# Solar river-cleaning skimmer boat

**Who needs it**
City river departments and their cleaning contractors collect floating litter by hand from rowing boats. They want an unmanned, solar-powered boat that gathers floating litter, lifts it aboard into a bin and brings it to the quay.

**What it must do**
- Sweep a path at least 1.2 m wide.
- Take bottles up to 2 litres, cartons, cups and bags.
- Carry 100 kg of wet litter a trip.
- Work at 1.1 m/s.
- Run six hours without sun at a mean 420 W, on 48 V.
- Work in 300 mm of water.

**What it must fit**
- Ready to work with the bin aboard: at most 3.8 m long, 2.0 m wide and 1.3 m from keel to top, for trailers and low footbridges.
- At most 350 kg empty.
- Existing quay hoists: four-leg sling, 250 kg.

**Conditions**
- Daily use in strong sun, silty water, string and plastic bags; bumps against stone banks.
- Electrics to IP65.
- An emergency stop within reach from the quay.
- One person opens the boat and brings out the load without tools.

**Volume and cost**
- 60 boats a year.
- Build cost under USD 15,000 a boat; all tooling together under USD 50,000.

**Maker**
A builder of small workboats and water equipment, with its own machining, fabrication, welding, painting and assembly. Its regular suppliers cover castings, laminates, plastic and rubber mouldings, extrusions, forgings, electronics and drive components.

---

**What has to float, and where**

Two loads set the layout: 100 kg of litter near the stern, and the same 100 kg hanging out behind when a hoist takes it. My mass budget is 270 kg empty. Adding up the assemblies gives about 307 kg, so I size the flotation for roughly 407 kg loaded.

A plain catamaran is the obvious choice, with litter entering between two floats. But the floats must also house the propulsion, and what remains of them displaces little aft of amidships. So I put a centre hull under the bin, 990 mm wide, from x 900 to a tapered stern at 2,830. With water 205 mm above the keels it displaces about 0.27 m³. The floats give the rest, mostly forward. The hull is also the dry bay for batteries and drives.

The hull is welded aluminium, with 4.76 mm side plates and a 2.28 mm bottom and deck in 5052. It weighs about 89 kg. Steel of the same gauges would add some 170 kg and break the 350 kg limit.

**Litter up and in**

Litter has to rise over the bin's rim at z 700. A belt climbs at 36 degrees from an axle at z 133 to one at 873, and runs level before it tips. At 25 degrees the 740 mm rise would need 570 mm more length, and the boat would reach almost 4.0 m.

The belt is a bought chain of hinged polypropylene modules, 954 mm wide, on toothed sprockets. A flat rubber belt needs high tension to drive when wet, and wanders. Strips stand every 80 mm, and every third is a 40 mm flight that holds bottles. About 220 mm stays free between belt and roof at the head.

At 37.5 rpm and 400 mm a turn the belt runs at 0.25 m/s. Twenty kilograms on the ramp need 20 × 9.81 × sin 36° × 0.065 = 7.5 N m, plus about 4 for friction. The 150 W motor with its 80:1 worm gives 21 N m. A slit rubber scraper wipes the return run over the bin.

Two perforated arms, splayed 19 degrees, widen the mouth to about 1.35 m. Actuators would sit in the water for an adjustment made once a day, so the arms are set by hand. Disc springs clamp each one with 3.6 kN, and it slips at about 55 N m, or 110 N at the tip, when it meets a bank.

**Driving through bags and string**

Propellers want depth and wind up bags. Paddle wheels work in shallow water: radius 265, axle at z 300, lowest edge 35 mm above the keels. Reversing both stops the boat and opposing them turns it, so there is no rudder. I leave out a grille, which would mat with litter. A hand hole in each side plate gives access, and the wheel slides off its shaft inside the tunnel.

Each 400 W motor gives 1.27 N m; times 16 in the gearbox, 2 in the chain and 0.92 for losses, that is 37 N m at 94 rpm. At the paddle's middle, 200 mm out, this makes 185 N a wheel. The motors stay low in the dry bay, and of each drive only the shaft goes through the side, above the load waterline and behind a double-lip seal. At the 75 N m peak the chain pulls 75/0.061 = 1.2 kN, light work for a pair of 6205 bearings.

**Getting 100 kg out**

A fixed bin would have to be hoisted through the roof. Instead the bin lies loose on a carriage of two channels that run on six rollers. Drawn 900 mm, its front wall stands 117 mm behind the roof, open to the sling. Each channel then carries 600 N at 570 mm beyond the last roller: 342 N m over 10,500 mm³ is 33 MPa, and 6061 yields at about 105 beside a weld. The last roller takes 600 + 342/0.42 = 1.4 kN of its rated 3 kN.

The bin's 5 mm wall is a doubtful hold for lifting eyes. So two straps of 2.28 mm sheet, 40 wide, run under the floor from eye to eye, and the eyes are screwed through them. If two of the sling's four legs take everything, a strap's end carries 114 × 9.81/2 = 559 N on (40 − 9) × 2.28 = 71 mm², or 8 MPa of the sheet's yield of about 190. The straps lie between the drain holes and pass nearly 6 mm above the hatch's screws.

The roof carries two 200 W flexible modules and opens 60 degrees. It resists with 121 N m when shut and two gas struts give back 65, so a hand at the front edge lifts about 45 N. Spring plungers lock roof and carriage at both ends of travel. One is enough for the carriage: at a jolt of 1 g its 122 kg bend the 8 mm pin with 1,197 N × 6.2 mm over 50 mm³, or 148 MPa, and stainless steel yields at about 200. So the plunger away from the quay stays parked in its rest position, and nobody leans out over the water.

**Sixty boats and a tooling limit**

Floats, fairings and bin are large hollow shells that take knocks. Injection tools of that size would use up the tooling money. Laminating needs no costly tool, but means 300 hand-laid shells a year and a skin that cracks on impact. Rotationally moulded HDPE needs five simple moulds. It asks for draft, rounded edges and an even wall, and it grows in the sun: 1.4 m × 30 K × 0.13 mm/m K is 5.5 mm. So one screw places each float and fairing, and the others clamp sleeves that slide in slots.

Nearly everything else that we make starts as flat sheet, stock tube or bar: laser-cut, bent, sawn or turned, without dedicated tools. Wet shafts are 316 stainless. Bushes and belt shoes are acetal.

**Power and wiring**

Two 48 V, 30 Ah packs lie low in the bay. Their power passes a 60 A fuse, an isolator and a contactor before it reaches the motor drivers. Stop buttons on both quarters, the roof switch and the bin switch each drop the contactor. Leads leave the bay through glands ahead of the bin. Roof cables cross near the hinge axis, where they mostly twist. Control-board leads have different plugs, except the three CAN leads, which share one pin-out.

**Building and servicing**

The hull is welded with the deck last, then leak-tested and coated. The wheels' shafts and bearings go on from outboard, gearmotors and electrics in through the 600 × 840 hatch, followed by conveyor, shells, arms, belt and roof. Packs, hatch and carriage go in last. For service the carriage is drawn and the bin lifted off, and the packs come up through the hatch.

**Check**

- Sweep 1.2 m: met, 1.35 m with the arms at 19 degrees.
- Two-litre bottles: they fit, as about 180 mm stays free above the tall flights for a 110 mm bottle. How well the flights pick up these, cartons, cups and bags is to be tested.
- 100 kg: carried, but the ramp's foot is then only about 5 mm under water; test it. If litter stops there, the tail axle must come lower. Light litter will heap up to the level sensor at an estimated 180 litres, long before it weighs 100 kg. Whether that is enough for a trip is a question to the buyer.
- 1.1 m/s: missed by my rough sum of thrust and drag, which gives 0.9 to 1.05. Measure it on the first boat. The wheels need up to (1.1/0.9)² = 1.5 times the thrust: faster wheels, and what they draw from the packs, have to be worked out. With paddles half as large again, a wheel would no longer come off inside its tunnel.
- Six hours: met at the stated mean with new packs, 2 × 48 × 30/420 = 6.9 h. Six hours take 88 % of their charge, so aged packs will fall short. They must be replaced once they hold less than 90 % of their rated charge, which still gives 6.9 × 0.9 = 6.2 h. With all three motors at full rating it is at most three.
- 300 mm of water: to be tested; I estimate a draught of 220 at work. Unloading needs about 300 at the stern, which leaves nothing to spare: the buyer must say how deep the quays are, and at 300 the stern needs more volume.
- Size: met. 3.41 m of 3.8 with the arms straight ahead, 1.77 m of 2.0 with them fully out, 1.18 m of 1.3 high.
- 350 kg: met on the 307 kg sum; to be weighed.
- Hoist: about 114 kg with the bin, well under 250. The straps carry the load, not the bin's wall. How far the floor sags between them is to be tested. Aboard, 100 kg also bends the floor between the cradle's tubes, by 2 to 8 mm in my rough sum, and the straps lie midway: at 8 they would catch the hatch's screws as the bin is drawn, so the carriage needs more cradle tubes, beside the straps. That is to be tested too.
- IP65: units outside the bay are rated IP66 or better; the whole boat is to be tested.
- Sun, silt, string and banks: not shown. The HDPE must be a UV-stabilised grade; wear of seals and bushes, string round the hubs and bumps on the shells need trials.
- Stop from the quay: not shown yet. Each quarter has a button, 0.3 m in from the boat's side and about 0.5 m above the water; whether that is within reach depends on the quay's height, which the buyer must give.
- Unloading by one person: no tools needed. The carriage's two plungers sit on opposite sides of the boat, so the far one is parked before launching, to suit the side that will lie at the quay. The roof opens only with both of its plungers drawn. The reach from a quay to these and to the carriage's near one is to be tested.
- Cost: not costed. The boat has to be priced against USD 15,000, and the tooling, with its five moulds, against USD 50,000. Rotational moulding, flat sheet, stock sections and bought drives serve it.

With the carriage drawn, the stern deck is awash from about 130 kg, which 180 litres of sodden litter can exceed. So that the boat doesn't tip at the quay, a load sensor must stop the belt at 100 kg. This is missed: three rollers a side share the weight, and all ten entries of the control box are taken, so where the sensor weighs and how it is wired have to be worked out.

Weak spots still open: at 200 kg the ramp's foot leaves the water, which the load sensor has to prevent. Cut sheet edges still need breaking by hand, and the drawings must call for it.

The model that follows has neither the load sensor nor the wheels' added thrust nor the extra cradle tubes yet. All three hold up its release.

design.py (build123d, millimetres) builds the pieces and their assembly, and ends with product, the parts list, where each made piece names the folder of its shop programs. Its other words: bodies: what moves as one, the first standing still; joins: how the copies of a body hold; joints: a tree, each at 0 in the pose drawn; stops: copies that meet at the end of a range; loops: pins that close a linkage; couples: gears, screws, belts and cables; cables: drawn only; order: each copy with the way it comes from, and how far; show: about six seconds of the product at work; carries: the load of its use; yearly: how many are made in a year; spec: the ratings, loads, sizes and flows of such a product; drives: what moves each axis; tools: tool points with their payload. Part 1 of 4:

FILE: design.py
"""An unmanned solar boat that lifts floating litter into a bin.

x runs aft from the bow tips, y to starboard, z up from the keels. Of two copies, the first is the port one.
"""

import functools
import math

from build123d import *


PORT, STARBOARD = SIDES = (-1, 1)
HALF_GAP = 500
SKIN, SHEET, PANEL, PLATE, STOUT, HEAVY, BLOCK = 1.52, 2.28, 3.04, 4.76, 6.35, 9.53, 12.7  # stock thicknesses
RUBBER, FOAM, TUBE_WALL, THIN_WALL = 3, 6, 3, 1.6
HOUSING_GAP, HATCH_GAP = 2.4, 4  # which squeeze the rubber by 20 % and the foam by 33 %
INNER = HALF_GAP - PLATE  # inboard face of a side plate
NUT_FLANGE, NUT_HOLE = 1.5, 11  # closed-end rivet nut M8
BOSS_FLANGE, BOSS_HOLE, BOSS_THREAD = 3, 22, 15  # spin-weld boss with a blind thread M8
CLINCH_HOLE, CLINCH_THREAD, TRAY_HOLE = 8.7, 7.8, 6.4  # self-clinching nuts: closed-end M6, and M5
BUFFER, WASHER = 15, 1.6
PITCH, FINE_PITCH = {3: 0.5, 4: 0.7, 5: 0.8, 6: 1, 8: 1.25, 10: 1.5, 12: 1.75}, {12: 1, 16: 1.5}

# Paddle wheels, behind the arches
WHEEL_X, WHEEL_Y, WHEEL_Z = 1410, 630, 300  # a wheel slides off its shaft inside the tunnel
WHEEL_R, DISC_R, DISC_BORE, DISC_GAP = 265, 235, 54, 44
PADDLES, PADDLE_WIDTH, PADDLE_DEPTH = 8, 180, 130
HUB_LENGTH, HUB_D, SHAFT_D, SEAL_LAND, SLIP = 60, 62, 25, 30, 0.04
HUB_Y, HUB_WASHER = WHEEL_Y - HUB_LENGTH / 2, 3
BEARING_D, BEARING_WIDTH, BEARING_SPAN = 52, 15, 50  # 6205
SEAL_D, SEAL_WIDTH, SEAL_SEAT, SEAL_STOP, SEAL_CONE = 47, 7, 8, 44, (27.3, 4)  # DIN 3760, 30 x 47 x 7, with its shoulder and lead-in
COLLAR_Y = HALF_GAP + 2 * BEARING_WIDTH + BEARING_SPAN
HOUSING_Y, HOUSING_LENGTH, HOUSING_D, FLANGE_D, FLANGE = HALF_GAP + HOUSING_GAP, 90, 66, 100, 12
HOUSING_PCD, HOUSING_SCREWS = 84, 6
CHAIN_PITCH, CHAIN_CENTRES, SMALL_TEETH, LARGE_TEETH = 12.7, 338.4, 15, 30  # 08B-1, 76 links
CHAIN_Y, TOOTH_WIDTH, SPROCKET_LENGTH = 454, 7, 28
SPROCKET_Y = CHAIN_Y - TOOTH_WIDTH / 2
SHAFT_Y = SPROCKET_Y + 0.5
SHAFT_LENGTH = HUB_Y + HUB_LENGTH - 0.5 - SHAFT_Y
HUB_SEAT = HUB_WASHER + HUB_LENGTH - 0.5
KEY_WIDTH, KEY_HEIGHT, KEY_DEPTH, KEYWAY_TOP, KEY_GRIP = 8, 7, 4, 15.8, 0.03  # DIN 6885 for a shaft of 25, P9 in the shaft
SHAFT_KEYS = [(14, 25), (WHEEL_Y - SHAFT_Y, 40)]  # middle and length
END_THREAD, END_DEPTH = 10, 20

# Floats and fairings: outlines are corners (u, v, radius), anticlockwise
SHELL_FACE = HALF_GAP + BOSS_FLANGE
FLOAT_WALL, FAIRING_WALL, BIN_WALL, DRAFT = 5, 4, 5, 2
EDGE = 12
STERN, FAIRING_TOP, STEP_TOP = 2270, 1000, 570
SEAM = 5  # between float and fairing, for the scatter of two mouldings
AFT_SLOPE = [(1945, STEP_TOP, 30), (1815, FAIRING_TOP, 20)]
SHEER_BOW, SHEER_STERN = 294, 291
SHEER = [(330, 329, 1500), (935, 339, 150), (1411, 802, 337), (1850, 364, 250)]
SHOULDER_OUT, SHOULDER_DOWN = 62, 55
FOREDECK = [(928, FAIRING_TOP, 40), (800, 826, 800), (520, 580, 1600), (170, 362, 600)]
FLOAT_SIDE = [(0, SHEER_BOW, 16), (0, 150, 60), (450, 0, 600), (1830, 0, 300), (STERN, 235, 30), (STERN, SHEER_STERN, 20), *SHEER[::-1]]  # keel
FLOAT_PLAN = [(-100, 300, 0), (2400, 300, 0), (2400, 548, 0), (1840, 874, 250), (800, 874, 2500), (400, 822, 650), (-100, 496, 0)]
FAIRING_SIDE = [(0, SHEER_BOW + SEAM, 13), *[(x, z + SEAM, r) for x, z, r in SHEER], (STERN, SHEER_STERN + SEAM, 20), (STERN, STEP_TOP, 25), *AFT_SLOPE, *FOREDECK, (0, 329, 13)]
FAIRING_PLAN = [(-100, 300, 0), (2400, 300, 0), (2400, 551, 0), (1823, 812, 40), (810, 812, 3000), (400, 774, 900), (-100, 496, 0)]
TUNNEL_R, TUNNEL_TOP, TUNNEL_EXIT, TUNNEL_INSET, WELL_INSET = 308, 634, 225, 24, 48  # the gap to the paddles opens as they rise
TUNNEL = [(450, -90, 45), (2330, -90, 40), (2330, TUNNEL_EXIT, 40), (WHEEL_X + TUNNEL_R, TUNNEL_EXIT, 60), (WHEEL_X + TUNNEL_R, TUNNEL_TOP, TUNNEL_R), (WHEEL_X - TUNNEL_R, TUNNEL_TOP, TUNNEL_R), (WHEEL_X - TUNNEL_R, 200, 60)]
WELL = [(1010, 600, 40), (1140, 600, 60), (1270, 712, 60), (1750, 712, 40), (1660, 950, 60), (1660, 1100, 40), (1010, 1100, 40)]  # room for the belt drive and the cables
CHASE, CHASE_DEPTH, CHASE_LIP = [(1670, 770), (1835, 640, 100), (1990, 640)], 24, 9  # a groove for cables, from the well to the step
CHASE_SECTION = [(-10, -32), (CHASE_DEPTH, -20, 12), (CHASE_DEPTH, 20, 12), (-10, 32)]
FLOAT_BOLTS = [(700, 260), (860, 270), (300, 130), (580, 70), (740, 100), (1765, 398)]  # all outside the belt's loop and the dry bay
FAIRING_BOLTS = [(920, 560), (600, 378), (915, 900), (1790, 810), (1790, 560), (2150, 505)]
TAB_X, TAB = 2100, (60, 80)  # carries the float's tail
SHELL_SLEEVE, SHELL_SLOT = (11, 5), (12, 15)  # the screws clamp sleeves: the first places a shell, the others slide in slots as it grows
FLOAT_VENT, FAIRING_VENT = (780, 292), (1860, 520)  # the closed shells breathe through membranes
BUFFER_XS, BUFFER_Y, GLAND = (975, 1720), 650, 16  # glands and vents are M16 x 1.5

# Conveyor: s runs up the ramp from the tail axle. Over a knee the belt runs on level, and tips into the bin a third of the way along it.
TAIL_X, TAIL_Z, SLOPE = 58, 133, 36
HEAD_X, HEAD_Z, KNEE_S, KNEE_R = 1540, 873, 1215, 200
BELT_WIDTH, BELT_THICK, BELT_PITCH, BELT_TEETH, BELT_ROWS = 954, 13, 40, 10, 96
BELT_R = BELT_PITCH / (2 * math.sin(math.pi / BELT_TEETH))
BELT_IN, BELT_OUT = BELT_R - BELT_THICK / 2, BELT_R + BELT_THICK / 2
FLIGHT_PITCH, FIRST_FLIGHT, FLIGHT = 2 * BELT_PITCH, 13, 10
FLIGHTS = BELT_ROWS * BELT_PITCH // FLIGHT_PITCH
TALL_FLIGHT, TALL_EVERY = 40, 3  # these hold bottles and cartons on the ramp
FLIGHT_WIDTH = 900  # the belt's edges stay bare for the return shoes
RETURN_SHOES, SHOE_D, SHOE_WIDTH, STUD_BOSS = [(1190, 764), (1053, 720), (689, 456)], 76.2, 27.5, 25.4
SAG_S, SAG, SAG_R = 350, 25, 1200  # the lowest span hangs free over open water, and takes up heat and wear
SPROCKET_YS, SPROCKET_THICK, SPROCKET_TOOTH, SET_SCREW_SINK = (-400, -200, 0, 200, 400), 32, 16, 22
TUBE, TUBE_LENGTH, CROSS_BOLT_Y, CROSS_HOLE = 31.75, 940, 440, 8.2
STUB_Y, STUB_D, IDLE_END, DRIVE_SHOULDER, DRIVE_END, DRIVE_D = 410, 25.5, 540, 550, 627.5, 19
DRIVE_KEY = (578 - STUB_Y, 40)
FLANGE_CENTRES, WORM_PCD, TORQUE_ARM = 99, 75, 135  # two-bolt flange bearing 205; worm gearbox 040
WORM_Y = DRIVE_SHOULDER + 3
AXLE_D, AXLE_LENGTH, GUIDE_END, GUIDE_SLOT, GUIDE_ENTRY = 19.05, 989, 42, 22, 52
GUIDE_Y = INNER - BLOCK / 2
BAR_PLACES, WEAR_YS, WEAR_FROM, WEAR_TO = (240, 680, 1120), (-330, -110, 110, 330), 110, 1175
WEAR_TOP = BELT_IN - 0.3
BAR_TOP = WEAR_TOP - BLOCK - NUT_FLANGE
KNEE_TOP, KNEE_WRAP, KNEE_WEB, KNEE_LEGS, KNEE_THICK = KNEE_R - BELT_R + WEAR_TOP, 48, 22, 58, 15.88  # the shoes that straddle the knee bar
STRIP_SLOT, STRIP_HOLE, STRIP_RECESS, STRIP_SLEEVE = 7, 11.5, 15.5, 6  # the screws clamp sleeves, on which the plastic strips float
STRIP_SINK = BLOCK - STRIP_SLEEVE + 0.25
SCRAPER_X, SCRAPER_Z, SCRAPER_BEAM, SCRAPER_LAP, SCRAPER_SLITS = 1520, 732, 40, 25, (17, 53, 50)  # slits: count, pitch and depth
SCRAPER_REACH = HEAD_Z - BELT_OUT - SCRAPER_Z + 1  # its fingers press on the belt, and bend under each flight
SCRAPER_YS = (-400, -200, 0, 200, 400)
DEFLECTOR, DEFLECTOR_AT, DEFLECTOR_SLOPE = (310, 95), (1695, 772), 40  # keeps the litter inside the bin's rim
CONVEYOR = Plane((TAIL_X, 0, TAIL_Z), x_dir=(math.cos(math.radians(SLOPE)), 0, math.sin(math.radians(SLOPE))), z_dir=(0, -1, 0))
ANCHOR_X, _, ANCHOR_Z = Vector(HEAD_X, 0, HEAD_Z) - CONVEYOR.x_dir * TORQUE_ARM

# Centre hull: one dry bay under the bin and a tapered stern behind it, which float the boat level at z 205 with its 100 kg
HULL_BOTTOM, DECK, HULL_BOW, RUN_X, QUARTER_X, TRANSOM, TRANSOM_Y, RUN_RISE = 20, 373, 900, 2264, 2292, 2830, 130, 40
FLOOR, MID_BEND, WELD_LIP = HULL_BOTTOM + SHEET, 3 + SHEET / 2, 4
BOTTOM_LINE = [(HULL_BOW, DECK - SHEET), (HULL_BOW, 260, MID_BEND), (1150, 60, MID_BEND), (1560, FLOOR - SHEET / 2, MID_BEND), (RUN_X, FLOOR - SHEET / 2, MID_BEND), (TRANSOM + WELD_LIP, FLOOR - SHEET / 2 + RUN_RISE)]
STERN_LINE = [(s * y, x, r) for s in SIDES for y, x, r in [(INNER - SHEET / 2, RUN_X + 4, 0), (INNER - SHEET / 2, QUARTER_X, MID_BEND), (TRANSOM_Y, TRANSOM, MID_BEND)][::-s]]
HULL_PLAN = [(x, s * y) for s in SIDES for x, y in [(HULL_BOW - WELD_LIP, INNER), (QUARTER_X + WELD_LIP, INNER), (TRANSOM + WELD_LIP + 1, TRANSOM_Y + 2)][::-s]]
BULKHEAD_XS, BULKHEAD_RIM = (1590, 2258), (25, 36)
TIE_BAR, TIE_D = (660, 70), 25.4  # takes the pull of the floats' lower screws
HATCH_X, HATCH_LENGTH, HATCH_WIDTH, HATCH_LAND = 1930, 600, 840, 32  # open to the sky once the bin is drawn
HATCH_SCREWS = [((HATCH_LENGTH + HATCH_LAND) * (i / 4 - 0.5), (HATCH_WIDTH + HATCH_LAND) * (j / 5 - 0.5)) for i in range(5) for j in range(6) if i in (0, 4) or j in (0, 5)]
GLAND_X, GLAND_PLATE, GLAND_TOP = 1130, (100, 880), DECK + PLATE
LEADS = {PORT: ["isolator in", "isolator out", "stop", "belt motor", "roof switch"], STARBOARD: ["shore", "antenna", "level", "camera", "front solar", "rear solar"]}
GLAND_YS = {name: s * (410 - 42 * k) for s in SIDES for k, name in enumerate(LEADS[s])}
VENT_Y, BIN_SWITCH, BIN_SWITCH_FACE = -100, (1264, 0), GLAND_TOP + 52
BILGE_OUTLET = (1688, 335)  # through the port side, into the wheel's tunnel
BEAM_WIDTH, BEAM_HEIGHT, BEAM_XS, LIMBER, LIMBER_Y = 63.5, 38.1, (1655, 1800, 2012, 2202), 16, 100
BEAM_TOP = FLOOR + BEAM_HEIGHT
SEAT = BEAM_TOP + NUT_FLANGE
PACK_XS, PACK_Y, PACK_EARS, PACK, PACK_SOCKET = (2030, 2202), 195, 326, (196, 300, 190), -60
DRIVE_XS, FOOT_YS, PILLAR_XS, PILLAR_Y, PUMP_EARS = (1655, 1783), (330, 380), (1812, 1994), 270, 80
DRIVE_X, TRAY_X, CHAIN_TAKE_UP = sum(DRIVE_XS) / 2, sum(PILLAR_XS) / 2, 10
MOTOR_X = DRIVE_X - CHAIN_TAKE_UP / 2  # with a new chain
MOTOR_Z = WHEEL_Z - math.sqrt(CHAIN_CENTRES**2 - (WHEEL_X - MOTOR_X) ** 2)
MOTOR_Y, MOTOR_PCD, MOTOR_LENGTH, BRACKET_WIDTH = 420, 84, 225, 170
BRACKET_LINE = [(300, STOUT / 2), (MOTOR_Y + STOUT / 2, STOUT / 2, 10 + STOUT / 2), (MOTOR_Y + STOUT / 2, 140)]
PACK_NUTS = [(x, s * PACK_Y + e * PACK_EARS / 2) for s in SIDES for x in PACK_XS for e in SIDES]
FOOT_NUTS = [(x, s * y) for s in SIDES for x in DRIVE_XS for y in FOOT_YS]
PILLAR_NUTS = [(x, s * PILLAR_Y) for s in SIDES for x in PILLAR_XS]
PUMP_NUTS = [(DRIVE_XS[0], s * PUMP_EARS / 2) for s in SIDES]
BEAM_NUTS = PACK_NUTS + FOOT_NUTS + PILLAR_NUTS + PUMP_NUTS
PILLAR, TRAY, UNIT_EARS, EAR = 80, (216, 820), 146, 4
TRAY_TOP = SEAT + PILLAR + PANEL
UNITS = {"Motor driver": ((-367, -282, 367), 80, 40), "Converter": ((-38,), 60, 35), "Contactor": ((27,), 60, 70), "Fuse block": ((107,), 90, 45), "Solar tracker": ((197, 282), 80, 50)}  # places, width, height
BOX_Y, BOX, BOX_WALL, BOSS_TOP, ENTRY_ZS = -155, (120, 164, 88), 3, 11, (44, 70)
UNIT_YS = [y for ys, _, _ in UNITS.values() for y in ys] + [BOX_Y]
BOARD, BOARD_THICK, PLUG_X, PLUG_PITCH = (84, 140), 1.6, 20, 13.6
BOARD_HOLES = [(x, y) for x in (-36, 36) for y in (-60, 0, 60)]
LID_SCREWS = [(i * (BOX[0] / 2 - 6), j * (BOX[1] / 2 - 6)) for i in SIDES for j in SIDES]
PLUGS = ["drivers", "roof switch", "pump", "bin switch", "supply", "contactor", "level", "camera", "stop", "antenna"]
PLUG_YS = {name: (k - (len(PLUGS) - 1) / 2) * PLUG_PITCH for k, name in enumerate(PLUGS)}
ENTRIES = {name: ((k // 2 - 2) * 2 * PLUG_PITCH, ENTRY_ZS[k % 2]) for k, name in enumerate(PLUGS)}  # split glands, in two rows

# Carriage: two channels that run on rollers, which also hold them down. It brings the bin out from under the roof, to a hoist
CHANNEL, CARRIAGE_Z, CARRIAGE_XS, BIN_TRAVEL = (63.5, 25.4, STOUT), 420, (800, 2345), 900
CARRIAGE_Y = INNER - BLOCK - 1 - CHANNEL[1]  # the channels' backs
CRADLE_XS, CRADLE, CRADLE_Z = (1455, 1730, 2005, 2280), 25.4, 390
ROLLER_D, ROLLER_WIDTH, ROLLER_THREAD = 50, 16, 12
BUMPER, BUMPER_ENDS, BUMPER_SLEEVE = (18, 50), (12, 50), 12  # rubber ahead of its screw and behind it: the long end stops the full carriage, which runs downhill as the stern sinks
ROLLER_Z = CARRIAGE_Z + CHANNEL[0] / 2 - STOUT - ROLLER_D / 2
BUMPER_X, BUMPER_Y = 855, CARRIAGE_Y + (CHANNEL[1] + STOUT) / 2
ROLLER_XS = (BUMPER_X - BUMPER_ENDS[0] - ROLLER_D / 2, BUMPER_X + BIN_TRAVEL + BUMPER_ENDS[1] + ROLLER_D / 2, 2250)  # the bumpers travel between the first two
ROLLER_BAR, ROLLER_BAR_XS = 44.45, (ROLLER_XS[1] - ROLLER_D / 2, ROLLER_XS[2] + ROLLER_D / 2)  # carries the last two, and stays between the channel's flanges
BIN_LATCH = (2318, CARRIAGE_Z)  # locks the carriage at home, and drawn
LATCH_NECK, LATCH_PIN, LATCH_TRAVEL, LATCH_THREAD = 46, 8, 12, 16  # indexing plunger M16 x 1.5

# Bin: it lies loose on the carriage, its straps 9 clear of each channel
BIN_AFT, BIN_TOP, BIN_FOOT, BIN_CORNER, BIN_RIM = 2540, 700, 245, 70, 15
BIN_FRONT, BIN_WIDTH, BIN_BOTTOM = 1300, 890, 392
BIN_X = (BIN_FRONT + BIN_AFT) / 2
BIN_PLAN = [(x, s * BIN_WIDTH / 2, BIN_CORNER) for x, s in ((BIN_FRONT, -1), (BIN_AFT, -1), (BIN_AFT, 1), (BIN_FRONT, 1))]
GROOVE = [(37, BIN_BOTTOM, 16), (23, CRADLE_Z + CRADLE, 12)]  # across the floor, over each cradle tube
BIN_FLOOR = [(1000, 100), (2700, 100), (2700, BIN_BOTTOM), *[(x - e * u, z, r) for x in CRADLE_XS[::-1] for e in SIDES for u, z, r in GROOVE[::-e]], (1000, BIN_BOTTOM)]
BIN_SUMPS = [(x, s * y, r) for s in SIDES for x, y, r in [(900, 600, 0), (2455, 600, 0), (2455, 403, 20), (2650, 271, 0)][::-s]]  # its aft corners reach down beside the stern, and drain it
DRAINS = [(x + e * 90, y, BIN_BOTTOM) for x in CRADLE_XS for e in SIDES for y in range(-320, 321, 160)] + [(2498, s * 412, BIN_FOOT) for s in SIDES]
HANDLE_Z, HANDLE_SPAN, MAGNET_Z = 480, 180, 430
EYE_XS, EYE_Z, EYE_SPAN, EYE_STRAP = (1592, 2142), 618, 110, 40  # for a four-leg sling; the straps pass between the drains

# Roof
ROOF_R, CREST_X, CREST_Z = 2290, 1333, 1174
ROOF_NOSE, ROOF_CORNER, ROOF_AFT, ROOF_RIM = 506, 556, 2083, 47
CHEEK_Y, CHEEK_Z, CHEEK_LEAN = 817, 985, 15
CHEEK_FOOT = [(556, 1019), (900, 985, 1500), (1500, 991, 4000), (1830, 1002, 1500), (2080, 1033)]
RAIL_D, RAIL_END, POD_GAP = 15.875, 823, 50
RIB_Y, GUSSET_Y = INNER - 3 - WASHER, POD_GAP - 0.1  # outboard faces
HINGE, ROOF_OPENS, ROOF_LATCH, ROOF_SWITCH = (1790, 1040), 60, (1780, 880), (1038, 965)  # its plungers lock it shut, and open
ROOF_SCATTER = 0.7  # the open roof locks within this angle either way, since the struts that end its swing stray in length
STRUT_FOOT, STRUT_HEAD, STRUT_Y = (1180, 975), (1630, 1100), 472.6  # the struts give 65 N m against the shut roof's 121, and 83 against the open roof's 46
RIB_FOOT = [(580, 1031), (800, 1068, 300), (900, 1085, 20), (945, 1005, 20), (1015, 940, 20), (1066, 940, 20), (1090, 1115, 20), (1340, 1130, 400), (1585, 1115, 20), (1612, 1075, 20), (1672, 1065, 20), (1760, 858, 22), (1802, 858, 22), (1822, 1030, 40), (1850, 1072, 20), (2055, 1041)]
RIB_CABLE, REST_BAR, REST_Z = (760, 1078), 25.4, FAIRING_TOP + BOSS_FLANGE + BUFFER
POD_X, POD_AFT, POD_Z, POD, POD_SCREWS, POD_PILOT = 497, 600, 1015, (46, 19), 60, 13
CELL_ROWS, CELL_COLUMNS, MODULE, BOND = (620, 975, 1326, 1620, 2022), (-538, -180, 180, 538), 2.5, 0.15
JUNCTION_XS, JUNCTION_Y, JUNCTION_HOLE = (1200, 1450), 680, 44
ROOF_RUNS = {"camera": (574, (1620, 1300, 1000)), "front solar": (630, (1620, 1380)), "rear solar": (728, (1620,))}  # y of a cable, x of its clips
CLIP_HOLE = 12.5

# Arms
ARM_X, ARM_Y, ARM_SPLAY, ARM_OUT, ARM_IN = -72, 525.4, 19, 45, 90
ARM_LENGTH, ARM_MID, ARM_ROOT, ARM_TIP = 497, 210, 196, 118
ARM_HOLE, ARM_HOLES, ARM_HOLE_PITCH, ARM_ROW_PITCH, FIRST_HOLE = 14, 20, 23.3, 33, 30
POST, POST_X, POST_FOOT, POST_LENGTH, POST_BOLTS = (31.75, 50.8), -21, 105, 210, (125, 165, 205)  # 5 ahead of the shells, which grow in the sun
KNUCKLE_D, PIN_D, BUSH_FLANGE, END_PLAY = 25.4, 15.875, 3, 0.75
CLAMP_R, CLAMP_BOSS, CLAMP_THREAD, CLAMP_SLOT, CLAMP_SPRING = 45, 25.4, (8, 16), 9, 4.3  # under water
ARM_END, TIP_SHOE = ARM_LENGTH + 5, (20, 64, 6)  # it slides along a bank, so that the arm folds: diameter, length and wall
KNUCKLE_SEAT, KNUCKLE_LENGTH, PIN_LENGTH = (19.5, 22), POST_LENGTH - 2 * (BUSH_FLANGE + END_PLAY), POST_LENGTH + 8

# Side plate
LEVEL_SENSOR, SENSOR_FACE = (1690, 785), INNER - 3  # it looks over the top of the heap, 88 under the belt's head
SLING_HOLES = [(12, 76), (2324, 320)]  # for mooring, towing and lifting, ahead of the roof and behind it
HAND_HOLE = ((WHEEL_X, 520), (300, 130))  # to clear a wheel; the bin covers it
CABLE_HOLE, GROMMET = (GLAND_X, 668), 70
CASE_Z, STOP_X, SUPPLY_X, MAST_X, CASE_EARS, CASE = 690, 1965, 2027, 2075, 80, (56, 56, 45)  # on the quarters, within reach from a quay
PUCK = (265, 75, 150)  # from the foot of its mast, clear of the roof's shadow
CASE_SCREWS = [(x, CASE_Z + e * CASE_EARS / 2) for x in (STOP_X, SUPPLY_X, MAST_X) for e in SIDES]
NOSE, NOSE_FOOT, NOSE_TOP = -36, 108, 222
SIDE_PLATE = [(NOSE, 70, 30), (30, 32, 80), (420, 0, 300), (2310, 0, 60), (2348, 40, 20), (2348, 450, 20), (2270, 535, 40), (2095, 535, 25), (2095, 755, 15), (1875, 755, 40), (1815, 950, 100), (1815, 1065, 24), (1765, 1065, 24), (1748, 995, 8), (1025, 995, 20), (990, 988, 20), *[(x + 8, z - 12, r) for x, z, r in FOREDECK], (1, 315, 5), (1, NOSE_TOP, 5), (NOSE, NOSE_TOP, 4)]  # its foot is a skid

BASE = (Align.CENTER, Align.CENTER, Align.MIN)
HANGING = (Align.CENTER, Align.CENTER, Align.MAX)


# Sketches and places

def path(corners, inset=0.0, closed=True):
    """Lines through corners (u, v, radius), rounded at each, and moved to their left by inset."""
    n = len(corners)
    points = [Vector(c[0], c[1]) for c in corners]
    ways = [(points[(k + 1) % n] - points[k]).normalized() for k in range(n)]
    stops = []
    for k, corner in enumerate(corners):
        before, after = ways[k - 1], ways[k]
        if not closed and k in (0, n - 1):
            before = after = after if k == 0 else before
        turn = math.atan2(before.cross(after).Z, before.dot(after))
        left = Vector(0, 0, 1).cross(before + after).normalized()
        apex = points[k] + left * (inset / math.cos(turn / 2))
        radius = corner[2] - math.copysign(1, turn) * inset if len(corner) > 2 and corner[2] else 0
        lead = radius * abs(math.tan(turn / 2))
        crown = apex + left * math.copysign(radius / math.cos(turn / 2) - radius, turn)
        stops.append((apex - before * lead, crown, apex + after * lead) if radius else (apex,))
    edges = []
    for k, stop in enumerate(stops):
        if len(stop) == 3:
            edges.append(Edge.make_three_point_arc(*stop))
        if (closed or k < n - 1) and (stops[(k + 1) % n][0] - stop[-1]).length > 1e-6:
            edges.append(Edge.make_line(stop[-1], stops[(k + 1) % n][0]))
    return Wire(edges)


def outline(corners, inset=0.0):
    return Face(path(corners, inset))


def strip(line, thickness):
    """The section of a sheet that is bent along a line."""
    a, b = path(line, thickness / 2, False), path(line, -thickness / 2, False)
    return Face(Wire([*a.edges(), *b.edges(), Edge.make_line(a @ 0, b @ 0), Edge.make_line(a @ 1, b @ 1)]))


def stepped(steps, chamfer=0.5, start=0.0):
    """The profile (radius, z) of steps (diameter, length) with chamfered ends; a negative chamfer suits a bore."""
    points, z = [], start
    for d, length in steps:
        lead_in = 1 if points and 0 < d / 2 - points[-1][0] < 0.1 else 0  # a cone onto a bearing seat
        points += [(d / 2, z + lead_in), (d / 2, z + length)]
        z += length
    (r0, z0), (r1, z1), c = points[0], points[-1], abs(chamfer)
    return [(r0 - chamfer, z0), (r0, z0 + c), *points[1:-1], (r1, z1 - c), (r1 - chamfer, z1)] if c else points


def turned(outside, inside=None):
    """The half section between two profiles."""
    points = outside + (inside or [(0, outside[0][1]), (0, outside[-1][1])])[::-1]
    return Face(Wire.make_polygon([(r, 0, z) for r, z in points]))


def creases(solid):
    """The edges at which two faces meet at an angle."""
    faces = {}
    for face in solid.faces():
        for edge in face.edges():
            faces.setdefault(edge, []).append(face)
    return [e for e, f in faces.items() if len(f) == 2 and f[0].normal_at(e @ 0.5).get_angle(f[1].normal_at(e @ 0.5)) > 5]


def ring(count, diameter, first=0.0):
    return [(diameter / 2 * math.cos(a), diameter / 2 * math.sin(a)) for a in (math.radians(first + 360 * k / count) for k in range(count))]


def side(y):
    """The side view at y: u is x, v is z, and the normal points to port."""
    return Plane.XZ.offset(-y)


def aim(at, z_dir, x_dir=(1, 0, 0)):
    return Location(Plane(origin=at, x_dir=x_dir, z_dir=z_dir))


def outboard(s, x, y, z):
    return aim((x, s * y, z), (0, s, 0))


def inboard(s, x, y, z):
    return aim((x, s * y, z), (0, -s, 0))


def upright(s, y, thickness):
    """The place of a flat piece, drawn in side view, whose outboard face lies at y."""
    return Location(side(y if s > 0 else thickness - y))


# Floats, fairings and bin

def pocket(profile, depth_inset, wall):
    """A recess with draft in the inboard face of a shell, which ends depth_inset inside the flank."""
    with BuildPart() as tool:
        extrude(side(SHELL_FACE) * outline(profile, -wall), amount=-350, taper=DRAFT)
        extrude(Plane.XY.offset(-150) * outline(FAIRING_PLAN, depth_inset - wall), amount=1350, mode=Mode.INTERSECT)
        fillet([e for e in creases(tool.part) if e.center().Y > SHELL_FACE + 1], 16 + wall)
    return tool.part


def shoulder(wall, count=60):
    """The wedge that bevels a float, from the fairing's foot outward and down; it runs out toward both ends."""
    sheer = path([(-40, SHEER_BOW - 4), *SHEER, (STERN + 40, SHEER_STERN - 7)], closed=False)
    flank = path(FAIRING_PLAN[2:], closed=False)
    marks = []
    for k in range(count + 1):
        at, way = sheer @ (k / count), sheer % (k / count)
        y = flank.intersect(Axis((at.X, 0, 0), (0, 1, 0)))[0].Y - 8 * max(0, 1 - at.X / 300, (at.X - 2000) / 270)
        marks.append((Vector(at.X, y, at.Y), Vector(way.Y * SHOULDER_DOWN, SHOULDER_OUT, -way.X * SHOULDER_DOWN)))
    sections = []
    for k, (at, fall) in enumerate(marks):
        along = marks[min(k + 1, count)][0] - marks[max(k - 1, 0)][0]
        at -= along.cross(fall).normalized() * wall
        sections.append(Wire.make_polygon([at - fall * 0.25, at + fall * 1.35, at - fall * 0.25 + Vector(0, 120, 0)]))
    return Solid.make_loft(sections)


@functools.cache
def float_body(wall=0):
    """The starboard float as a solid; with a wall, the room inside it."""
    with BuildPart() as body:
        extrude(side(SHELL_FACE + wall) * outline(FLOAT_SIDE, wall), amount=-400)
        extrude(Plane.XY.offset(-100) * outline(FLOAT_PLAN, wall), amount=1300, mode=Mode.INTERSECT)
        add(pocket(TUNNEL, TUNNEL_INSET, wall), mode=Mode.SUBTRACT)
        fillet(creases(body.part), EDGE - wall)
        add(shoulder(wall), mode=Mode.SUBTRACT)
    return body.part


@functools.cache
def fairing_body(wall=0):
    with BuildPart() as body:
        extrude(side(SHELL_FACE + wall) * outline(FAIRING_SIDE, wall), amount=-400)
        extrude(Plane.XY.offset(-100) * outline(FAIRING_PLAN, wall), amount=1300, mode=Mode.INTERSECT)
        add(pocket(WELL, WELL_INSET, wall), mode=Mode.SUBTRACT)
        fillet(creases(body.part), EDGE - wall)
        way = side(SHELL_FACE) * path(CHASE, closed=False)
        sweep(aim(way @ 0, way % 0, (0, 1, 0)) * outline(CHASE_SECTION, -wall), way, mode=Mode.SUBTRACT)
        fillet([e for e in creases(body.part) if CHASE[0][0] < e.center().X < CHASE[-1][0] and e.center().Y < SHELL_FACE + 40], CHASE_LIP - wall)
    return body.part


def under_bin(wall):
    """The room that the bin leaves for the hull and the cradle."""
    with BuildPart() as tool:
        extrude(side(0) * outline(BIN_FLOOR, -wall), amount=700, both=True)
        extrude(Plane.XY.offset(BIN_BOTTOM - 170) * outline(BIN_SUMPS, -wall - 170 * math.tan(math.radians(DRAFT))), amount=250, taper=DRAFT, mode=Mode.INTERSECT)
        fillet([e for e in creases(tool.part) if 2420 < e.center().X < 2600 and abs(e.center().Z - BIN_BOTTOM - wall) < 0.1 and abs(e.center().Y) < 550], 8 + wall)
    return tool.part


@functools.cache
def bin_body(wall=0):
    with BuildPart() as body:
        extrude(Plane.XY.offset(BIN_FOOT + wall) * outline(BIN_PLAN, wall), amount=BIN_TOP - BIN_FOOT - 2 * wall)
        add(under_bin(wall), mode=Mode.SUBTRACT)
        fillet(creases(body.part), EDGE - wall)
    return body.part


def float_bosses(s):
    """Bosses are spun in from a jig that rests on the shell's bow and sheer, so the scatter of the moulding drops out."""
    lean, y = math.radians(DRAFT), HALF_GAP + TAB[1] / 2 + 0.3
    return [inboard(s, x, SHELL_FACE, z) for x, z in FLOAT_BOLTS] + [aim((TAB_X, s * y, TUNNEL_EXIT - (y - SHELL_FACE) * math.tan(lean)), (0, -s * math.sin(lean), -math.cos(lean)))]


def fairing_bosses(s):
    return [inboard(s, x, SHELL_FACE, z) for x, z in FAIRING_BOLTS] + [Pos(x, s * BUFFER_Y, FAIRING_TOP) for x in BUFFER_XS]


def float_vent(s):
    return inboard(s, FLOAT_VENT[0], SHELL_FACE, FLOAT_VENT[1])


def fairing_vent(s):
    return inboard(s, FAIRING_VENT[0], SHELL_FACE, FAIRING_VENT[1])


def shell(body, wall, s, bosses, vent):
    with BuildPart() as piece:
        add(body(0))
        add(body(wall), mode=Mode.SUBTRACT)
        if s == PORT:
            mirror(about=Plane.XZ, mode=Mode.REPLACE)
        for places, d in ((bosses(s), BOSS_HOLE), ([vent(s)], GLAND)):
            with Locations(places):
                Cylinder(d / 2, 2 * wall + 2, mode=Mode.SUBTRACT)
    return piece.part


def make_port_float():
    return shell(float_body, FLOAT_WALL, PORT, float_bosses, float_vent)


def make_starboard_float():
    return shell(float_body, FLOAT_WALL, STARBOARD, float_bosses, float_vent)


def make_port_fairing():
    return shell(fairing_body, FAIRING_WALL, PORT, fairing_bosses, fairing_vent)


def make_starboard_fairing():
    return shell(fairing_body, FAIRING_WALL, STARBOARD, fairing_bosses, fairing_vent)


def bin_eyes():
    """On the outside of the wall, with x up."""
    return [aim((x, s * BIN_WIDTH / 2, EYE_Z), (0, s, 0), (0, 0, 1)) for s in SIDES for x in EYE_XS]


HANDLE_PLACE, MAGNET_PLACE = aim((BIN_AFT, 0, HANDLE_Z), (1, 0, 0), (0, 1, 0)), aim((BIN_FRONT, 0, MAGNET_Z), (-1, 0, 0), (0, 1, 0))


def bin_screws():
    """On the outside of the wall: one for the magnet, two for the handle and for each lifting eye."""
    return [MAGNET_PLACE] + [place * Pos(e * span / 2, 0) for places, span in (([HANDLE_PLACE], HANDLE_SPAN), (bin_eyes(), EYE_SPAN)) for place in places for e in SIDES]


def bin_holes():
    """Places by diameter, with z out of the wall."""
    return {8: [aim(at, (0, 0, -1)) for at in DRAINS], 9: bin_screws()}


def make_bin():
    with BuildPart() as piece:
        add(bin_body(0))
        add(bin_body(BIN_WALL), mode=Mode.SUBTRACT)
        extrude(Plane.XY.offset(BIN_TOP + 1) * outline(BIN_PLAN, BIN_RIM), amount=-BIN_WALL - 3, mode=Mode.SUBTRACT)
        for d, places in bin_holes().items():
            with Locations(places):
                Cylinder(d / 2, 2 * BIN_WALL + 2, mode=Mode.SUBTRACT)
    return piece.part


def make_bin_strap():
    """Carries the bin's floor from eye to eye."""
    y, z, top = (BIN_WIDTH + SHEET) / 2, BIN_BOTTOM - SHEET / 2, EYE_Z + EYE_SPAN / 2 + 14
    with BuildPart() as piece:
        extrude(Plane.YZ * strip([(-y, top), (-y, z, EDGE), (y, z, EDGE), (y, top)], SHEET), amount=EYE_STRAP / 2, both=True)
        with Locations([aim((0, 0, EYE_Z + e * EYE_SPAN / 2), (0, 1, 0)) for e in SIDES]):
            Cylinder(4.5, BIN_WIDTH + 20, mode=Mode.SUBTRACT)
    return piece.part


def make_channel():
    """Its back lies on z = 0."""
    height, flange, wall = CHANNEL
    with BuildPart() as piece:
        with BuildSketch(Plane.YZ.offset(CARRIAGE_XS[0])):
            Rectangle(height, flange, align=(Align.CENTER, Align.MIN))
            with Locations((0, wall)):
                Rectangle(height - 2 * wall, flange, align=(Align.CENTER, Align.MIN), mode=Mode.SUBTRACT)
        extrude(amount=CARRIAGE_XS[1] - CARRIAGE_XS[0])
        for place, d, depth in CHANNEL_HOLES:
            with Locations(place):
                Hole(d / 2, depth)
    return piece.part


CHANNEL_HOLES = [(aim((x, 0, 0), (0, 0, -1)), LATCH_PIN + 2, STOUT) for x in (BIN_LATCH[0], BIN_LATCH[0] - BIN_TRAVEL)] + [(aim((BUMPER_X, CHANNEL[0] / 2, BUMPER_Y - CARRIAGE_Y), (0, 1, 0)), 8.5, CHANNEL[0])]
CRADLE_HOLES = [(aim((0, 0, -CRADLE), (0, 0, -1)), 6, TUBE_WALL)]  # to vent and drain


def make_cradle_tube():
    return cross_tube(CRADLE, CRADLE, CRADLE_HOLES, CARRIAGE_Y)


# Centre hull

def opened(at, angle=ROOF_OPENS):
    """Where a point (x, z) of the roof lies when it is raised."""
    return (Vector(at) - Vector(HINGE)).rotate(Axis.Z, -angle) + Vector(HINGE)


STUDS = [*RETURN_SHOES, STRUT_FOOT]


def make_side_plate():
    holes = {
        SHELL_SLEEVE[0] + 0.5: [FLOAT_BOLTS[0], FAIRING_BOLTS[0]],
        9: [*[(POST_X, z) for z in POST_BOLTS], *STUDS, ROOF_LATCH],
        8.5: [HINGE],
        ROLLER_THREAD + 1: [(x, ROLLER_Z) for x in ROLLER_XS],
        LATCH_THREAD + 1: [BIN_LATCH],
        CLINCH_HOLE: [(WHEEL_X + u, WHEEL_Z + v) for u, v in ring(HOUSING_SCREWS, HOUSING_PCD)],
        46: [(WHEEL_X, WHEEL_Z)],  # its rim retains the inner bearing
        38: [(HEAD_X, HEAD_Z)],
        GROMMET: [CABLE_HOLE],
        32: [FLOAT_VENT, FAIRING_VENT],
        22: SLING_HOLES,
        11: [(HEAD_X + e * FLANGE_CENTRES / 2, HEAD_Z) for e in SIDES] + [(ANCHOR_X, ANCHOR_Z)],
        5.5: CASE_SCREWS,
        12: [ROOF_SWITCH, LEVEL_SENSOR],  # M12 x 1
        GLAND: [BILGE_OUTLET],  # M16 x 1.5
    }
    with BuildPart() as piece:
        with BuildSketch():
            add(outline(SIDE_PLATE))
            for d, places in holes.items():
                with Locations(places):
                    Circle(d / 2, mode=Mode.SUBTRACT)
            with Locations(FLOAT_BOLTS[1:] + FAIRING_BOLTS[1:]):
                SlotCenterToCenter(*SHELL_SLOT, mode=Mode.SUBTRACT)
            SlotArc(Edge.make_three_point_arc(*[opened(ROOF_LATCH, ROOF_OPENS + e * ROOF_SCATTER) for e in (-1, 0, 1)]), LATCH_PIN + 1, mode=Mode.SUBTRACT)  # locks the open roof
            with Locations(HAND_HOLE[0]):
                SlotOverall(*HAND_HOLE[1], mode=Mode.SUBTRACT)
            with Locations(BAR_SEATS):
                Rectangle(TUBE + 0.3, TUBE + 0.3, mode=Mode.SUBTRACT)  # they place the conveyor's bars for welding, and vent them
        extrude(amount=PLATE)
    return piece.part


def make_float_tab():
    with BuildPart() as piece:
        with BuildSketch():
            Rectangle(*TAB)
            SlotCenterToCenter(*SHELL_SLOT, mode=Mode.SUBTRACT)
        extrude(amount=PLATE)
    return piece.part


def by_belt(s, n, radius=0):
    """A corner in side view, at s along the belt and n above its centre line."""
    at = CONVEYOR.from_local_coords((s, n, 0))
    return at.X, at.Z, radius


KNEE_CENTRE = Pos(by_belt(KNEE_S, BELT_R - KNEE_R)[:2]) * Rot(0, 0, SLOPE / 2)
BAR_SEATS = [Pos(by_belt(s, BAR_TOP - TUBE / 2)[:2]) * Rot(0, 0, SLOPE) for s in BAR_PLACES] + [KNEE_CENTRE * Pos(0, KNEE_TOP - KNEE_WEB - TUBE / 2)]
TAKE_UP_HOLE = aim((*by_belt(-GUIDE_END, 0)[:2], BLOCK / 2), Vector(-1, 0).rotate(Axis.Z, SLOPE), (0, 0, 1))


def post_sinks(s):
    """On a doubler's inboard face."""
    return [Pos(POST_X, z, BLOCK) if s == STARBOARD else Pos(POST_X, z) * FLIP for z in POST_BOLTS]


def doubler(s):
    """Leads the arm's load to the first conveyor bar, and guides the tail axle, which enters from below."""
    bar, slot = BAR_PLACES[0] - TUBE / 2, AXLE_D / 2 + 0.3
    guide = [by_belt(GUIDE_ENTRY - slot, -26, 2), by_belt(GUIDE_ENTRY - slot, -slot, 2), by_belt(-GUIDE_SLOT, -slot, 5), by_belt(-GUIDE_SLOT, slot, 5), by_belt(GUIDE_ENTRY + slot, slot, 5), by_belt(GUIDE_ENTRY + slot, -26, 2)]
    with BuildPart() as piece:
        extrude(outline([(NOSE, NOSE_FOOT, 4), (-5, NOSE_FOOT, 10), by_belt(-GUIDE_END, 14, 3), by_belt(-GUIDE_END, -26, 5), *guide, by_belt(90, -26, 20), by_belt(bar, BAR_TOP - TUBE), by_belt(bar, BAR_TOP), (1, NOSE_TOP, 10), (NOSE, NOSE_TOP, 4)]), amount=BLOCK)
        with Locations(post_sinks(s)):
            CounterSinkHole(4.5, 9, BLOCK, 90)  # ISO 10642 M8, clear of the belt's edge
        with Locations(TAKE_UP_HOLE):
            Hole(3.5, GUIDE_END - GUIDE_SLOT + 5)
    return piece.part


def make_port_doubler():
    return doubler(PORT)


def make_starboard_doubler():
    return doubler(STARBOARD)


def make_latch_boss():
    return make_ring(LATCH_THREAD, TUBE, BLOCK)


def make_roller_boss():
    return make_ring(ROLLER_THREAD, TUBE, BLOCK)


ROLLER_SEATS = [Pos(x, 0, BLOCK) for x in ROLLER_XS[1:]]


def make_roller_bar():
    """Spreads the drawn carriage's load over the side plate."""
    with BuildPart() as piece:
        with Locations((ROLLER_BAR_XS[0], 0)):
            Box(ROLLER_BAR_XS[1] - ROLLER_BAR_XS[0], ROLLER_BAR, BLOCK, align=(Align.MIN, Align.CENTER, Align.MIN))
        with Locations(ROLLER_SEATS):
            Hole(ROLLER_THREAD / 2)  # M12
    return piece.part


def make_stud_boss():
    return make_ring(8, STUD_BOSS, BLOCK)


def make_hull_bottom():
    with BuildPart() as piece:
        extrude(side(0) * strip(BOTTOM_LINE, SHEET), amount=INNER, both=True)
        extrude(outline(HULL_PLAN), amount=DECK, mode=Mode.INTERSECT)
    return piece.part


def make_stern_plate():
    """Its y is the boat's z, and its z the boat's x; it stands on the bottom's rising run."""
    with BuildPart() as piece:
        extrude(side(0) * strip(STERN_LINE, SHEET), amount=DECK - SHEET, dir=(0, 1, 0))
        split(bisect_by=Plane((0, FLOOR + 0.2, RUN_X), z_dir=(0, TRANSOM + WELD_LIP - RUN_X, -RUN_RISE)))
    return piece.part


def make_hull_deck():
    with BuildPart() as piece:
        with BuildSketch():
            add(outline(HULL_PLAN))
            with Locations((HATCH_X, 0)):
                RectangleRounded(HATCH_LENGTH, HATCH_WIDTH, 15, mode=Mode.SUBTRACT)
                with Locations(HATCH_SCREWS):
                    Circle(CLINCH_HOLE / 2, mode=Mode.SUBTRACT)
            with Locations((GLAND_X, 0)):
                RectangleRounded(GLAND_PLATE[0] - 30, GLAND_PLATE[1] - 30, 10, mode=Mode.SUBTRACT)
            with Locations(BIN_SWITCH):
                Circle(10, mode=Mode.SUBTRACT)
        extrude(amount=SHEET)
    return piece.part


def make_bulkhead():
    """A ring frame at an end of the hatch, within reach of the torch from there."""
    height = DECK - SHEET - FLOOR
    with BuildPart() as piece:
        with BuildSketch():
            Rectangle(2 * INNER, height, align=(Align.CENTER, Align.MIN))
            Circle(15, mode=Mode.SUBTRACT)  # limber hole toward the bilge pump
            with Locations((0, height / 2)):
                RectangleRounded(2 * (INNER - BULKHEAD_RIM[0]), height - 2 * BULKHEAD_RIM[1], 50, mode=Mode.SUBTRACT)
        extrude(amount=SHEET)
    return piece.part


def cross_tube(width, height, holes, half=INNER):
    """A tube across the boat, with its top at z = 0 and holes (place, diameter, depth)."""
    with BuildPart() as piece:
        Box(width, 2 * half, height, align=HANGING)
        with Locations((0, 0, -TUBE_WALL)):
            Box(width - 2 * TUBE_WALL, 2 * half, height - 2 * TUBE_WALL, align=HANGING, mode=Mode.SUBTRACT)
        for place, d, depth in holes:
            with Locations(place):
                Hole(d / 2, depth)
    return piece.part


def beam_holes(k):
    """For its rivet nuts, and for bilge water to pass to the pump."""
    nuts = [(Pos(x - BEAM_XS[k], y), NUT_HOLE, TUBE_WALL) for x, y in BEAM_NUTS if abs(x - BEAM_XS[k]) < BEAM_WIDTH / 2]
    return nuts + [(aim((BEAM_WIDTH / 2, s * LIMBER_Y, TUBE_WALL + 1 + LIMBER / 2 - BEAM_HEIGHT), (1, 0, 0), (0, 1, 0)), LIMBER, BEAM_WIDTH) for s in SIDES]


def make_front_beam():
    return cross_tube(BEAM_WIDTH, BEAM_HEIGHT, beam_holes(0))


def make_middle_beam():
    return cross_tube(BEAM_WIDTH, BEAM_HEIGHT, beam_holes(1))


def make_aft_beam():
    return cross_tube(BEAM_WIDTH, BEAM_HEIGHT, beam_holes(2))


def make_stern_beam():
    return cross_tube(BEAM_WIDTH, BEAM_HEIGHT, beam_holes(3))


BAR_HOLES = [(Pos(0, y), NUT_HOLE, TUBE_WALL) for y in WEAR_YS]
KNEE_HOLES = [(aim((TUBE / 2, y, -TUBE / 2), (1, 0, 0), (0, 1, 0)), 6.6, TUBE) for y in WEAR_YS]
TIE_DRAIN = aim((TIE_D / 2, 0, INNER), (1, 0, 0), (0, 1, 0))


def make_conveyor_bar():
    return cross_tube(TUBE, TUBE, BAR_HOLES, HALF_GAP)


def make_knee_bar():
    return cross_tube(TUBE, TUBE, KNEE_HOLES, HALF_GAP)


def make_tie_bar():
    with BuildPart() as piece:
        add(tube(TIE_D, TUBE_WALL, 2 * INNER))
        with Locations(TIE_DRAIN):
            Hole(3, 2 * TUBE_WALL)
    return piece.part


def panel(length, width, thickness, corner, holes):
    """A flat rectangle with holes {diameter: places}."""
    with BuildPart() as piece:
        with BuildSketch():
            RectangleRounded(length, width, corner) if corner else Rectangle(length, width)
            for d, places in holes.items():
                with Locations(places):
                    Circle(d / 2, mode=Mode.SUBTRACT)
        extrude(amount=thickness)
    return piece.part

def make_gland_plate():
    """Its tongue carries the bin's switch."""
    reach = BIN_SWITCH[0] - GLAND_X
    with BuildPart() as piece:
        with BuildSketch():
            RectangleRounded(*GLAND_PLATE, 10)
            with Locations((reach / 2, BIN_SWITCH[1])):
                SlotCenterToCenter(reach, 40)
            with Locations([(0, y) for y in (*GLAND_YS.values(), VENT_Y)]):
                Circle(GLAND / 2, mode=Mode.SUBTRACT)  # M16 x 1.5
            with Locations((reach, BIN_SWITCH[1])):
                Circle(6, mode=Mode.SUBTRACT)  # M12 x 1
        extrude(amount=PLATE)
    return piece.part


def make_hatch():
    return panel(HATCH_LENGTH + 2 * HATCH_LAND, HATCH_WIDTH + 2 * HATCH_LAND, PANEL, 20, {6.6: HATCH_SCREWS})


def make_hatch_gasket():
    with BuildPart() as piece:
        add(panel(HATCH_LENGTH + 2 * HATCH_LAND, HATCH_WIDTH + 2 * HATCH_LAND, FOAM, 20, {10.4: HATCH_SCREWS}))
        with BuildSketch():
            RectangleRounded(HATCH_LENGTH, HATCH_WIDTH, 15)
        extrude(amount=FOAM, mode=Mode.SUBTRACT)
    return piece.part


def plastic_strip(length, screws):
    """The first screw places it; slots let it grow at the others."""
    with BuildPart() as piece:
        Box(length, TUBE, BLOCK, align=HANGING)
        for width, depth in ((STRIP_HOLE, BLOCK), (STRIP_RECESS, STRIP_SINK)):
            with BuildSketch():
                with Locations((screws[0], 0)):
                    Circle(width / 2)
                with Locations([(x, 0) for x in screws[1:]]):
                    SlotCenterToCenter(STRIP_SLOT, width)
            extrude(amount=-depth, mode=Mode.SUBTRACT)
    return piece.part


WEAR_SCREWS = [s - (WEAR_FROM + WEAR_TO) / 2 for s in BAR_PLACES]


def make_wear_strip():
    return plastic_strip(WEAR_TO - WEAR_FROM, WEAR_SCREWS)


KNEE_BOLT = aim((KNEE_LEGS / 2, KNEE_TOP - KNEE_WEB - TUBE / 2, KNEE_THICK / 2), (1, 0, 0), (0, 1, 0))


def make_knee_shoe():
    """Its origin is the centre of the belt's bend."""
    ends, foot = [Vector(0, KNEE_TOP).rotate(Axis.Z, e * KNEE_WRAP / 2) for e in SIDES], KNEE_TOP - KNEE_WEB - TUBE
    half = [(ends[0].X, ends[0].Y), (ends[0].X, ends[0].Y - 10, 4), (KNEE_LEGS / 2, ends[0].Y - 4, 4), (KNEE_LEGS / 2, foot, 3), (TUBE / 2 + 0.25, foot, 2), (TUBE / 2 + 0.25, foot + TUBE)]
    with BuildPart() as piece:
        extrude(Face(Wire([*path(half + [(-u, *rest) for u, *rest in half[::-1]], closed=False).edges(), Edge.make_three_point_arc(ends[1], (0, KNEE_TOP), ends[0])])), amount=KNEE_THICK, dir=(0, 0, 1))
        with Locations(KNEE_BOLT):
            Hole(3.3, KNEE_LEGS)
    return piece.part


def make_return_shoe():
    """It stands still, and is turned to a fresh face as it wears."""
    with BuildPart() as piece:
        Cylinder(SHOE_D / 2, SHOE_WIDTH, align=BASE)
        with Locations((0, 0, SHOE_WIDTH)):
            CounterSinkHole(4.5, 9, counter_sink_angle=90)  # ISO 10642 M8
    return piece.part


def make_deflector():
    return panel(*DEFLECTOR, PANEL, 0, {})


def make_scraper_beam():
    return panel(SCRAPER_BEAM, 2 * INNER, PLATE, 0, {5.5: [(0, y) for y in SCRAPER_YS]})


def make_scraper():
    count, pitch, depth = SCRAPER_SLITS
    with BuildPart() as piece:
        with BuildSketch():
            with Locations((-SCRAPER_LAP / 2, 0)):
                Rectangle(SCRAPER_REACH + SCRAPER_LAP / 2, BELT_WIDTH, align=(Align.MIN, Align.CENTER))
            with Locations((SCRAPER_REACH, 0)), GridLocations(0, pitch, 1, count):
                SlotOverall(2 * depth, 2, mode=Mode.SUBTRACT)
            with Locations([(0, y) for y in SCRAPER_YS]):
                Circle(2.75, mode=Mode.SUBTRACT)
        extrude(amount=RUBBER)
    return piece.part


def make_scraper_bar():
    return panel(SCRAPER_LAP, BELT_WIDTH, PANEL, 3, {5.5: [(0, y) for y in SCRAPER_YS]})


def make_tray():
    return panel(*TRAY, PANEL, 10, {9: [(x - TRAY_X, y) for x, y in PILLAR_NUTS], TRAY_HOLE: [(e * UNIT_EARS / 2, y) for y in UNIT_YS for e in SIDES]})


def make_control_board():
    return panel(*BOARD, BOARD_THICK, 0, {3.2: BOARD_HOLES})


# Wheel drives

def make_motor_bracket():
    with BuildPart() as piece:
        extrude(side(0) * strip(BRACKET_LINE, STOUT), amount=BRACKET_WIDTH / 2, both=True)
        with BuildSketch():
            with Locations([(y, x - DRIVE_X) for x in DRIVE_XS for y in FOOT_YS]):
                SlotCenterToCenter(CHAIN_TAKE_UP + 2, 9, rotation=90)
        extrude(amount=STOUT, mode=Mode.SUBTRACT)
        with BuildSketch(Plane.YZ.offset(MOTOR_Y)):
            with Locations((0, MOTOR_Z - SEAT)):
                Circle(30.2)
                with Locations(ring(4, MOTOR_PCD, 45)):
                    Circle(3.3)
        extrude(amount=STOUT, mode=Mode.SUBTRACT)
    return piece.part


HOUSING_OUT = stepped([(FLANGE_D, FLANGE), (HOUSING_D, HOUSING_LENGTH - FLANGE)], 1)
HOUSING_IN = stepped([(BEARING_D, COLLAR_Y - HOUSING_Y), (SEAL_STOP, HOUSING_Y + HOUSING_LENGTH - SEAL_SEAT - COLLAR_Y), (SEAL_D, SEAL_SEAT)], -1)
SHAFT_OUT = stepped([(SHAFT_D - SLIP, HALF_GAP - 2 - SHAFT_Y), (SHAFT_D + 0.01, COLLAR_Y - HALF_GAP + 2), (SEAL_LAND, HUB_Y - HUB_WASHER - COLLAR_Y), (SHAFT_D - SLIP, HUB_SEAT)], 1)  # bearing seats k5
SHAFT_OUT[-4:-3] = [(SEAL_LAND / 2, SHAFT_LENGTH - HUB_SEAT - SEAL_CONE[1]), (SEAL_CONE[0] / 2, SHAFT_LENGTH - HUB_SEAT)]  # leads the seal's lips on
HUB_OUT = stepped([(DISC_BORE - 0.3, (HUB_LENGTH - DISC_GAP) / 2), (HUB_D, DISC_GAP), (DISC_BORE - 0.3, (HUB_LENGTH - DISC_GAP) / 2)])
HUB_IN = stepped([(SHAFT_D, HUB_LENGTH)], -0.5)
SLEEVE_LENGTH = HALF_GAP - SPROCKET_Y - SPROCKET_LENGTH
OUTER_SPACER = stepped([(BEARING_D - 0.2, BEARING_SPAN)], 0.3), stepped([(46, BEARING_SPAN)], -0.3)
INNER_SPACER = stepped([(31, BEARING_SPAN)], 0.3), stepped([(SHAFT_D + 0.2, BEARING_SPAN)], -0.3)
SLEEVE = stepped([(31, SLEEVE_LENGTH)], 0.3), stepped([(SHAFT_D + 0.2, SLEEVE_LENGTH)], -0.3)


def revolved(outside, inside=None):
    with BuildPart() as piece:
        revolve(turned(outside, inside), Axis.Z)
    return piece.part


def make_bearing_housing():
    with BuildPart() as piece:
        revolve(turned(HOUSING_OUT, HOUSING_IN), Axis.Z)
        with Locations(ring(HOUSING_SCREWS, HOUSING_PCD)):
            Cylinder(3.3, FLANGE, align=BASE, mode=Mode.SUBTRACT)
    return piece.part


def make_housing_gasket():
    with BuildPart() as piece:
        with BuildSketch():
            Circle(FLANGE_D / 2)
            Circle(BEARING_D / 2 + 1, mode=Mode.SUBTRACT)
            with Locations(ring(HOUSING_SCREWS, HOUSING_PCD)):
                Circle(3.3, mode=Mode.SUBTRACT)
        extrude(amount=RUBBER)
    return piece.part


def make_outer_spacer():
    return revolved(*OUTER_SPACER)


def make_inner_spacer():
    return revolved(*INNER_SPACER)


def make_sprocket_sleeve():
    return revolved(*SLEEVE)


def key_seat(floor, middle):
    """The plane of a keyway's floor: u along the shaft, the normal along +x."""
    return Plane((floor, 0, middle), x_dir=(0, 0, 1), z_dir=(1, 0, 0))


def make_wheel_shaft():
    with BuildPart() as piece:
        revolve(turned(SHAFT_OUT), Axis.Z)
        for middle, length in SHAFT_KEYS:
            with BuildSketch(key_seat(SHAFT_D / 2 - KEY_DEPTH, middle)):
                SlotOverall(length, KEY_WIDTH - KEY_GRIP)
            extrude(amount=KEY_HEIGHT, mode=Mode.SUBTRACT)
        with Locations(Rot(180, 0, 0), Pos(0, 0, SHAFT_LENGTH)):
            add(tapped_hole(END_THREAD, END_DEPTH), mode=Mode.SUBTRACT)
    return piece.part


def drilled_depth(d, depth):
    """The depth of the tap drill's full diameter under a blind thread."""
    return depth + 3 * PITCH[d]


def tapped_hole(d, depth):
    """A blind thread below z = 0, with its tap drill's point."""
    core, full = round(d - PITCH[d], 1) / 2, drilled_depth(d, depth)
    return revolved([(core, -full), (core, -depth), (d / 2, -depth), (d / 2, 0)], [(0, -full - core * math.tan(math.radians(31))), (0, 0)])


def make_wheel_hub():
    with BuildPart() as piece:
        revolve(turned(HUB_OUT, HUB_IN), Axis.Z)
        Box(KEYWAY_TOP, KEY_WIDTH, HUB_LENGTH, align=(Align.MIN, Align.CENTER, Align.MIN), mode=Mode.SUBTRACT)
    return piece.part


def make_wheel_disc():
    root = WHEEL_R - PADDLE_DEPTH
    with BuildPart() as piece:
        with BuildSketch():
            Circle(root - 10)
            with PolarLocations(DISC_R / 2, PADDLES):
                RectangleRounded(DISC_R, 44, 8)
            with PolarLocations(root + PADDLE_DEPTH / 2, PADDLES):
                Rectangle(PADDLE_DEPTH, PLATE + 0.3, mode=Mode.SUBTRACT)
            with PolarLocations(85, PADDLES, 180 / PADDLES):
                Circle(22, mode=Mode.SUBTRACT)
            Circle(DISC_BORE / 2, mode=Mode.SUBTRACT)
        extrude(amount=PANEL)
    return piece.part


def make_paddle():
    return panel(PADDLE_DEPTH, PADDLE_WIDTH, PLATE, 10, {})


# Conveyor

def make_belt_tube():
    with BuildPart() as piece:
        with BuildSketch():
            RectangleRounded(TUBE, TUBE, TUBE_WALL)
            Rectangle(TUBE - 2 * TUBE_WALL, TUBE - 2 * TUBE_WALL, mode=Mode.SUBTRACT)
        extrude(amount=TUBE_LENGTH / 2, both=True)
        with Locations([(0, 0, s * CROSS_BOLT_Y) for s in SIDES]):
            Cylinder(CROSS_HOLE / 2, TUBE, rotation=(0, 90, 0), mode=Mode.SUBTRACT)
    return piece.part


def toothed(teeth, root, tip, foot, crown):
    """A wheel with trapezoid teeth; foot and crown are their half widths."""
    edges, fr, tr = [], math.sqrt(root**2 - foot**2), math.sqrt(tip**2 - crown**2)
    for k in range(teeth):
        turn = lambda u, v, step=0: Vector(u, v).rotate(Axis.Z, 360 * (k + step) / teeth)
        edges += [Edge.make_line(turn(fr, -foot), turn(tr, -crown)), Edge.make_line(turn(tr, -crown), turn(tr, crown)), Edge.make_line(turn(tr, crown), turn(fr, foot)),
                  Edge.make_three_point_arc(turn(fr, foot), turn(root, 0, 0.5), turn(fr, -foot, 1))]
    return Face(Wire(edges))


SPROCKET_ROOT = BELT_IN - 0.15


def make_belt_sprocket():
    """The belt lies on its rim, to both sides of the teeth."""
    with BuildPart() as piece:
        Cylinder(SPROCKET_ROOT, SPROCKET_THICK, align=BASE)
        extrude(Pos(0, 0, SPROCKET_THICK / 2) * toothed(BELT_TEETH, SPROCKET_ROOT - 1, BELT_R, 8.5, 4), amount=SPROCKET_TOOTH / 2, both=True)
        with BuildSketch():
            RectangleRounded(TUBE + 0.55, TUBE + 0.55, 2)
        extrude(amount=SPROCKET_THICK, mode=Mode.SUBTRACT)
        with Locations(aim((0, SPROCKET_ROOT, SPROCKET_THICK / 2), (0, 1, 0))):
            CounterBoreHole(3, 3.5, SET_SCREW_SINK, SPROCKET_ROOT)  # M6
    return piece.part


STUB_SEAT = HALF_GAP + 1 - STUB_Y
IDLE_OUT = stepped([(STUB_D, STUB_SEAT), (SHAFT_D, IDLE_END - STUB_Y - STUB_SEAT)], 1)
DRIVE_OUT = stepped([(STUB_D, STUB_SEAT), (SHAFT_D, DRIVE_SHOULDER - STUB_Y - STUB_SEAT), (DRIVE_D - SLIP, DRIVE_END - DRIVE_SHOULDER)], 1)
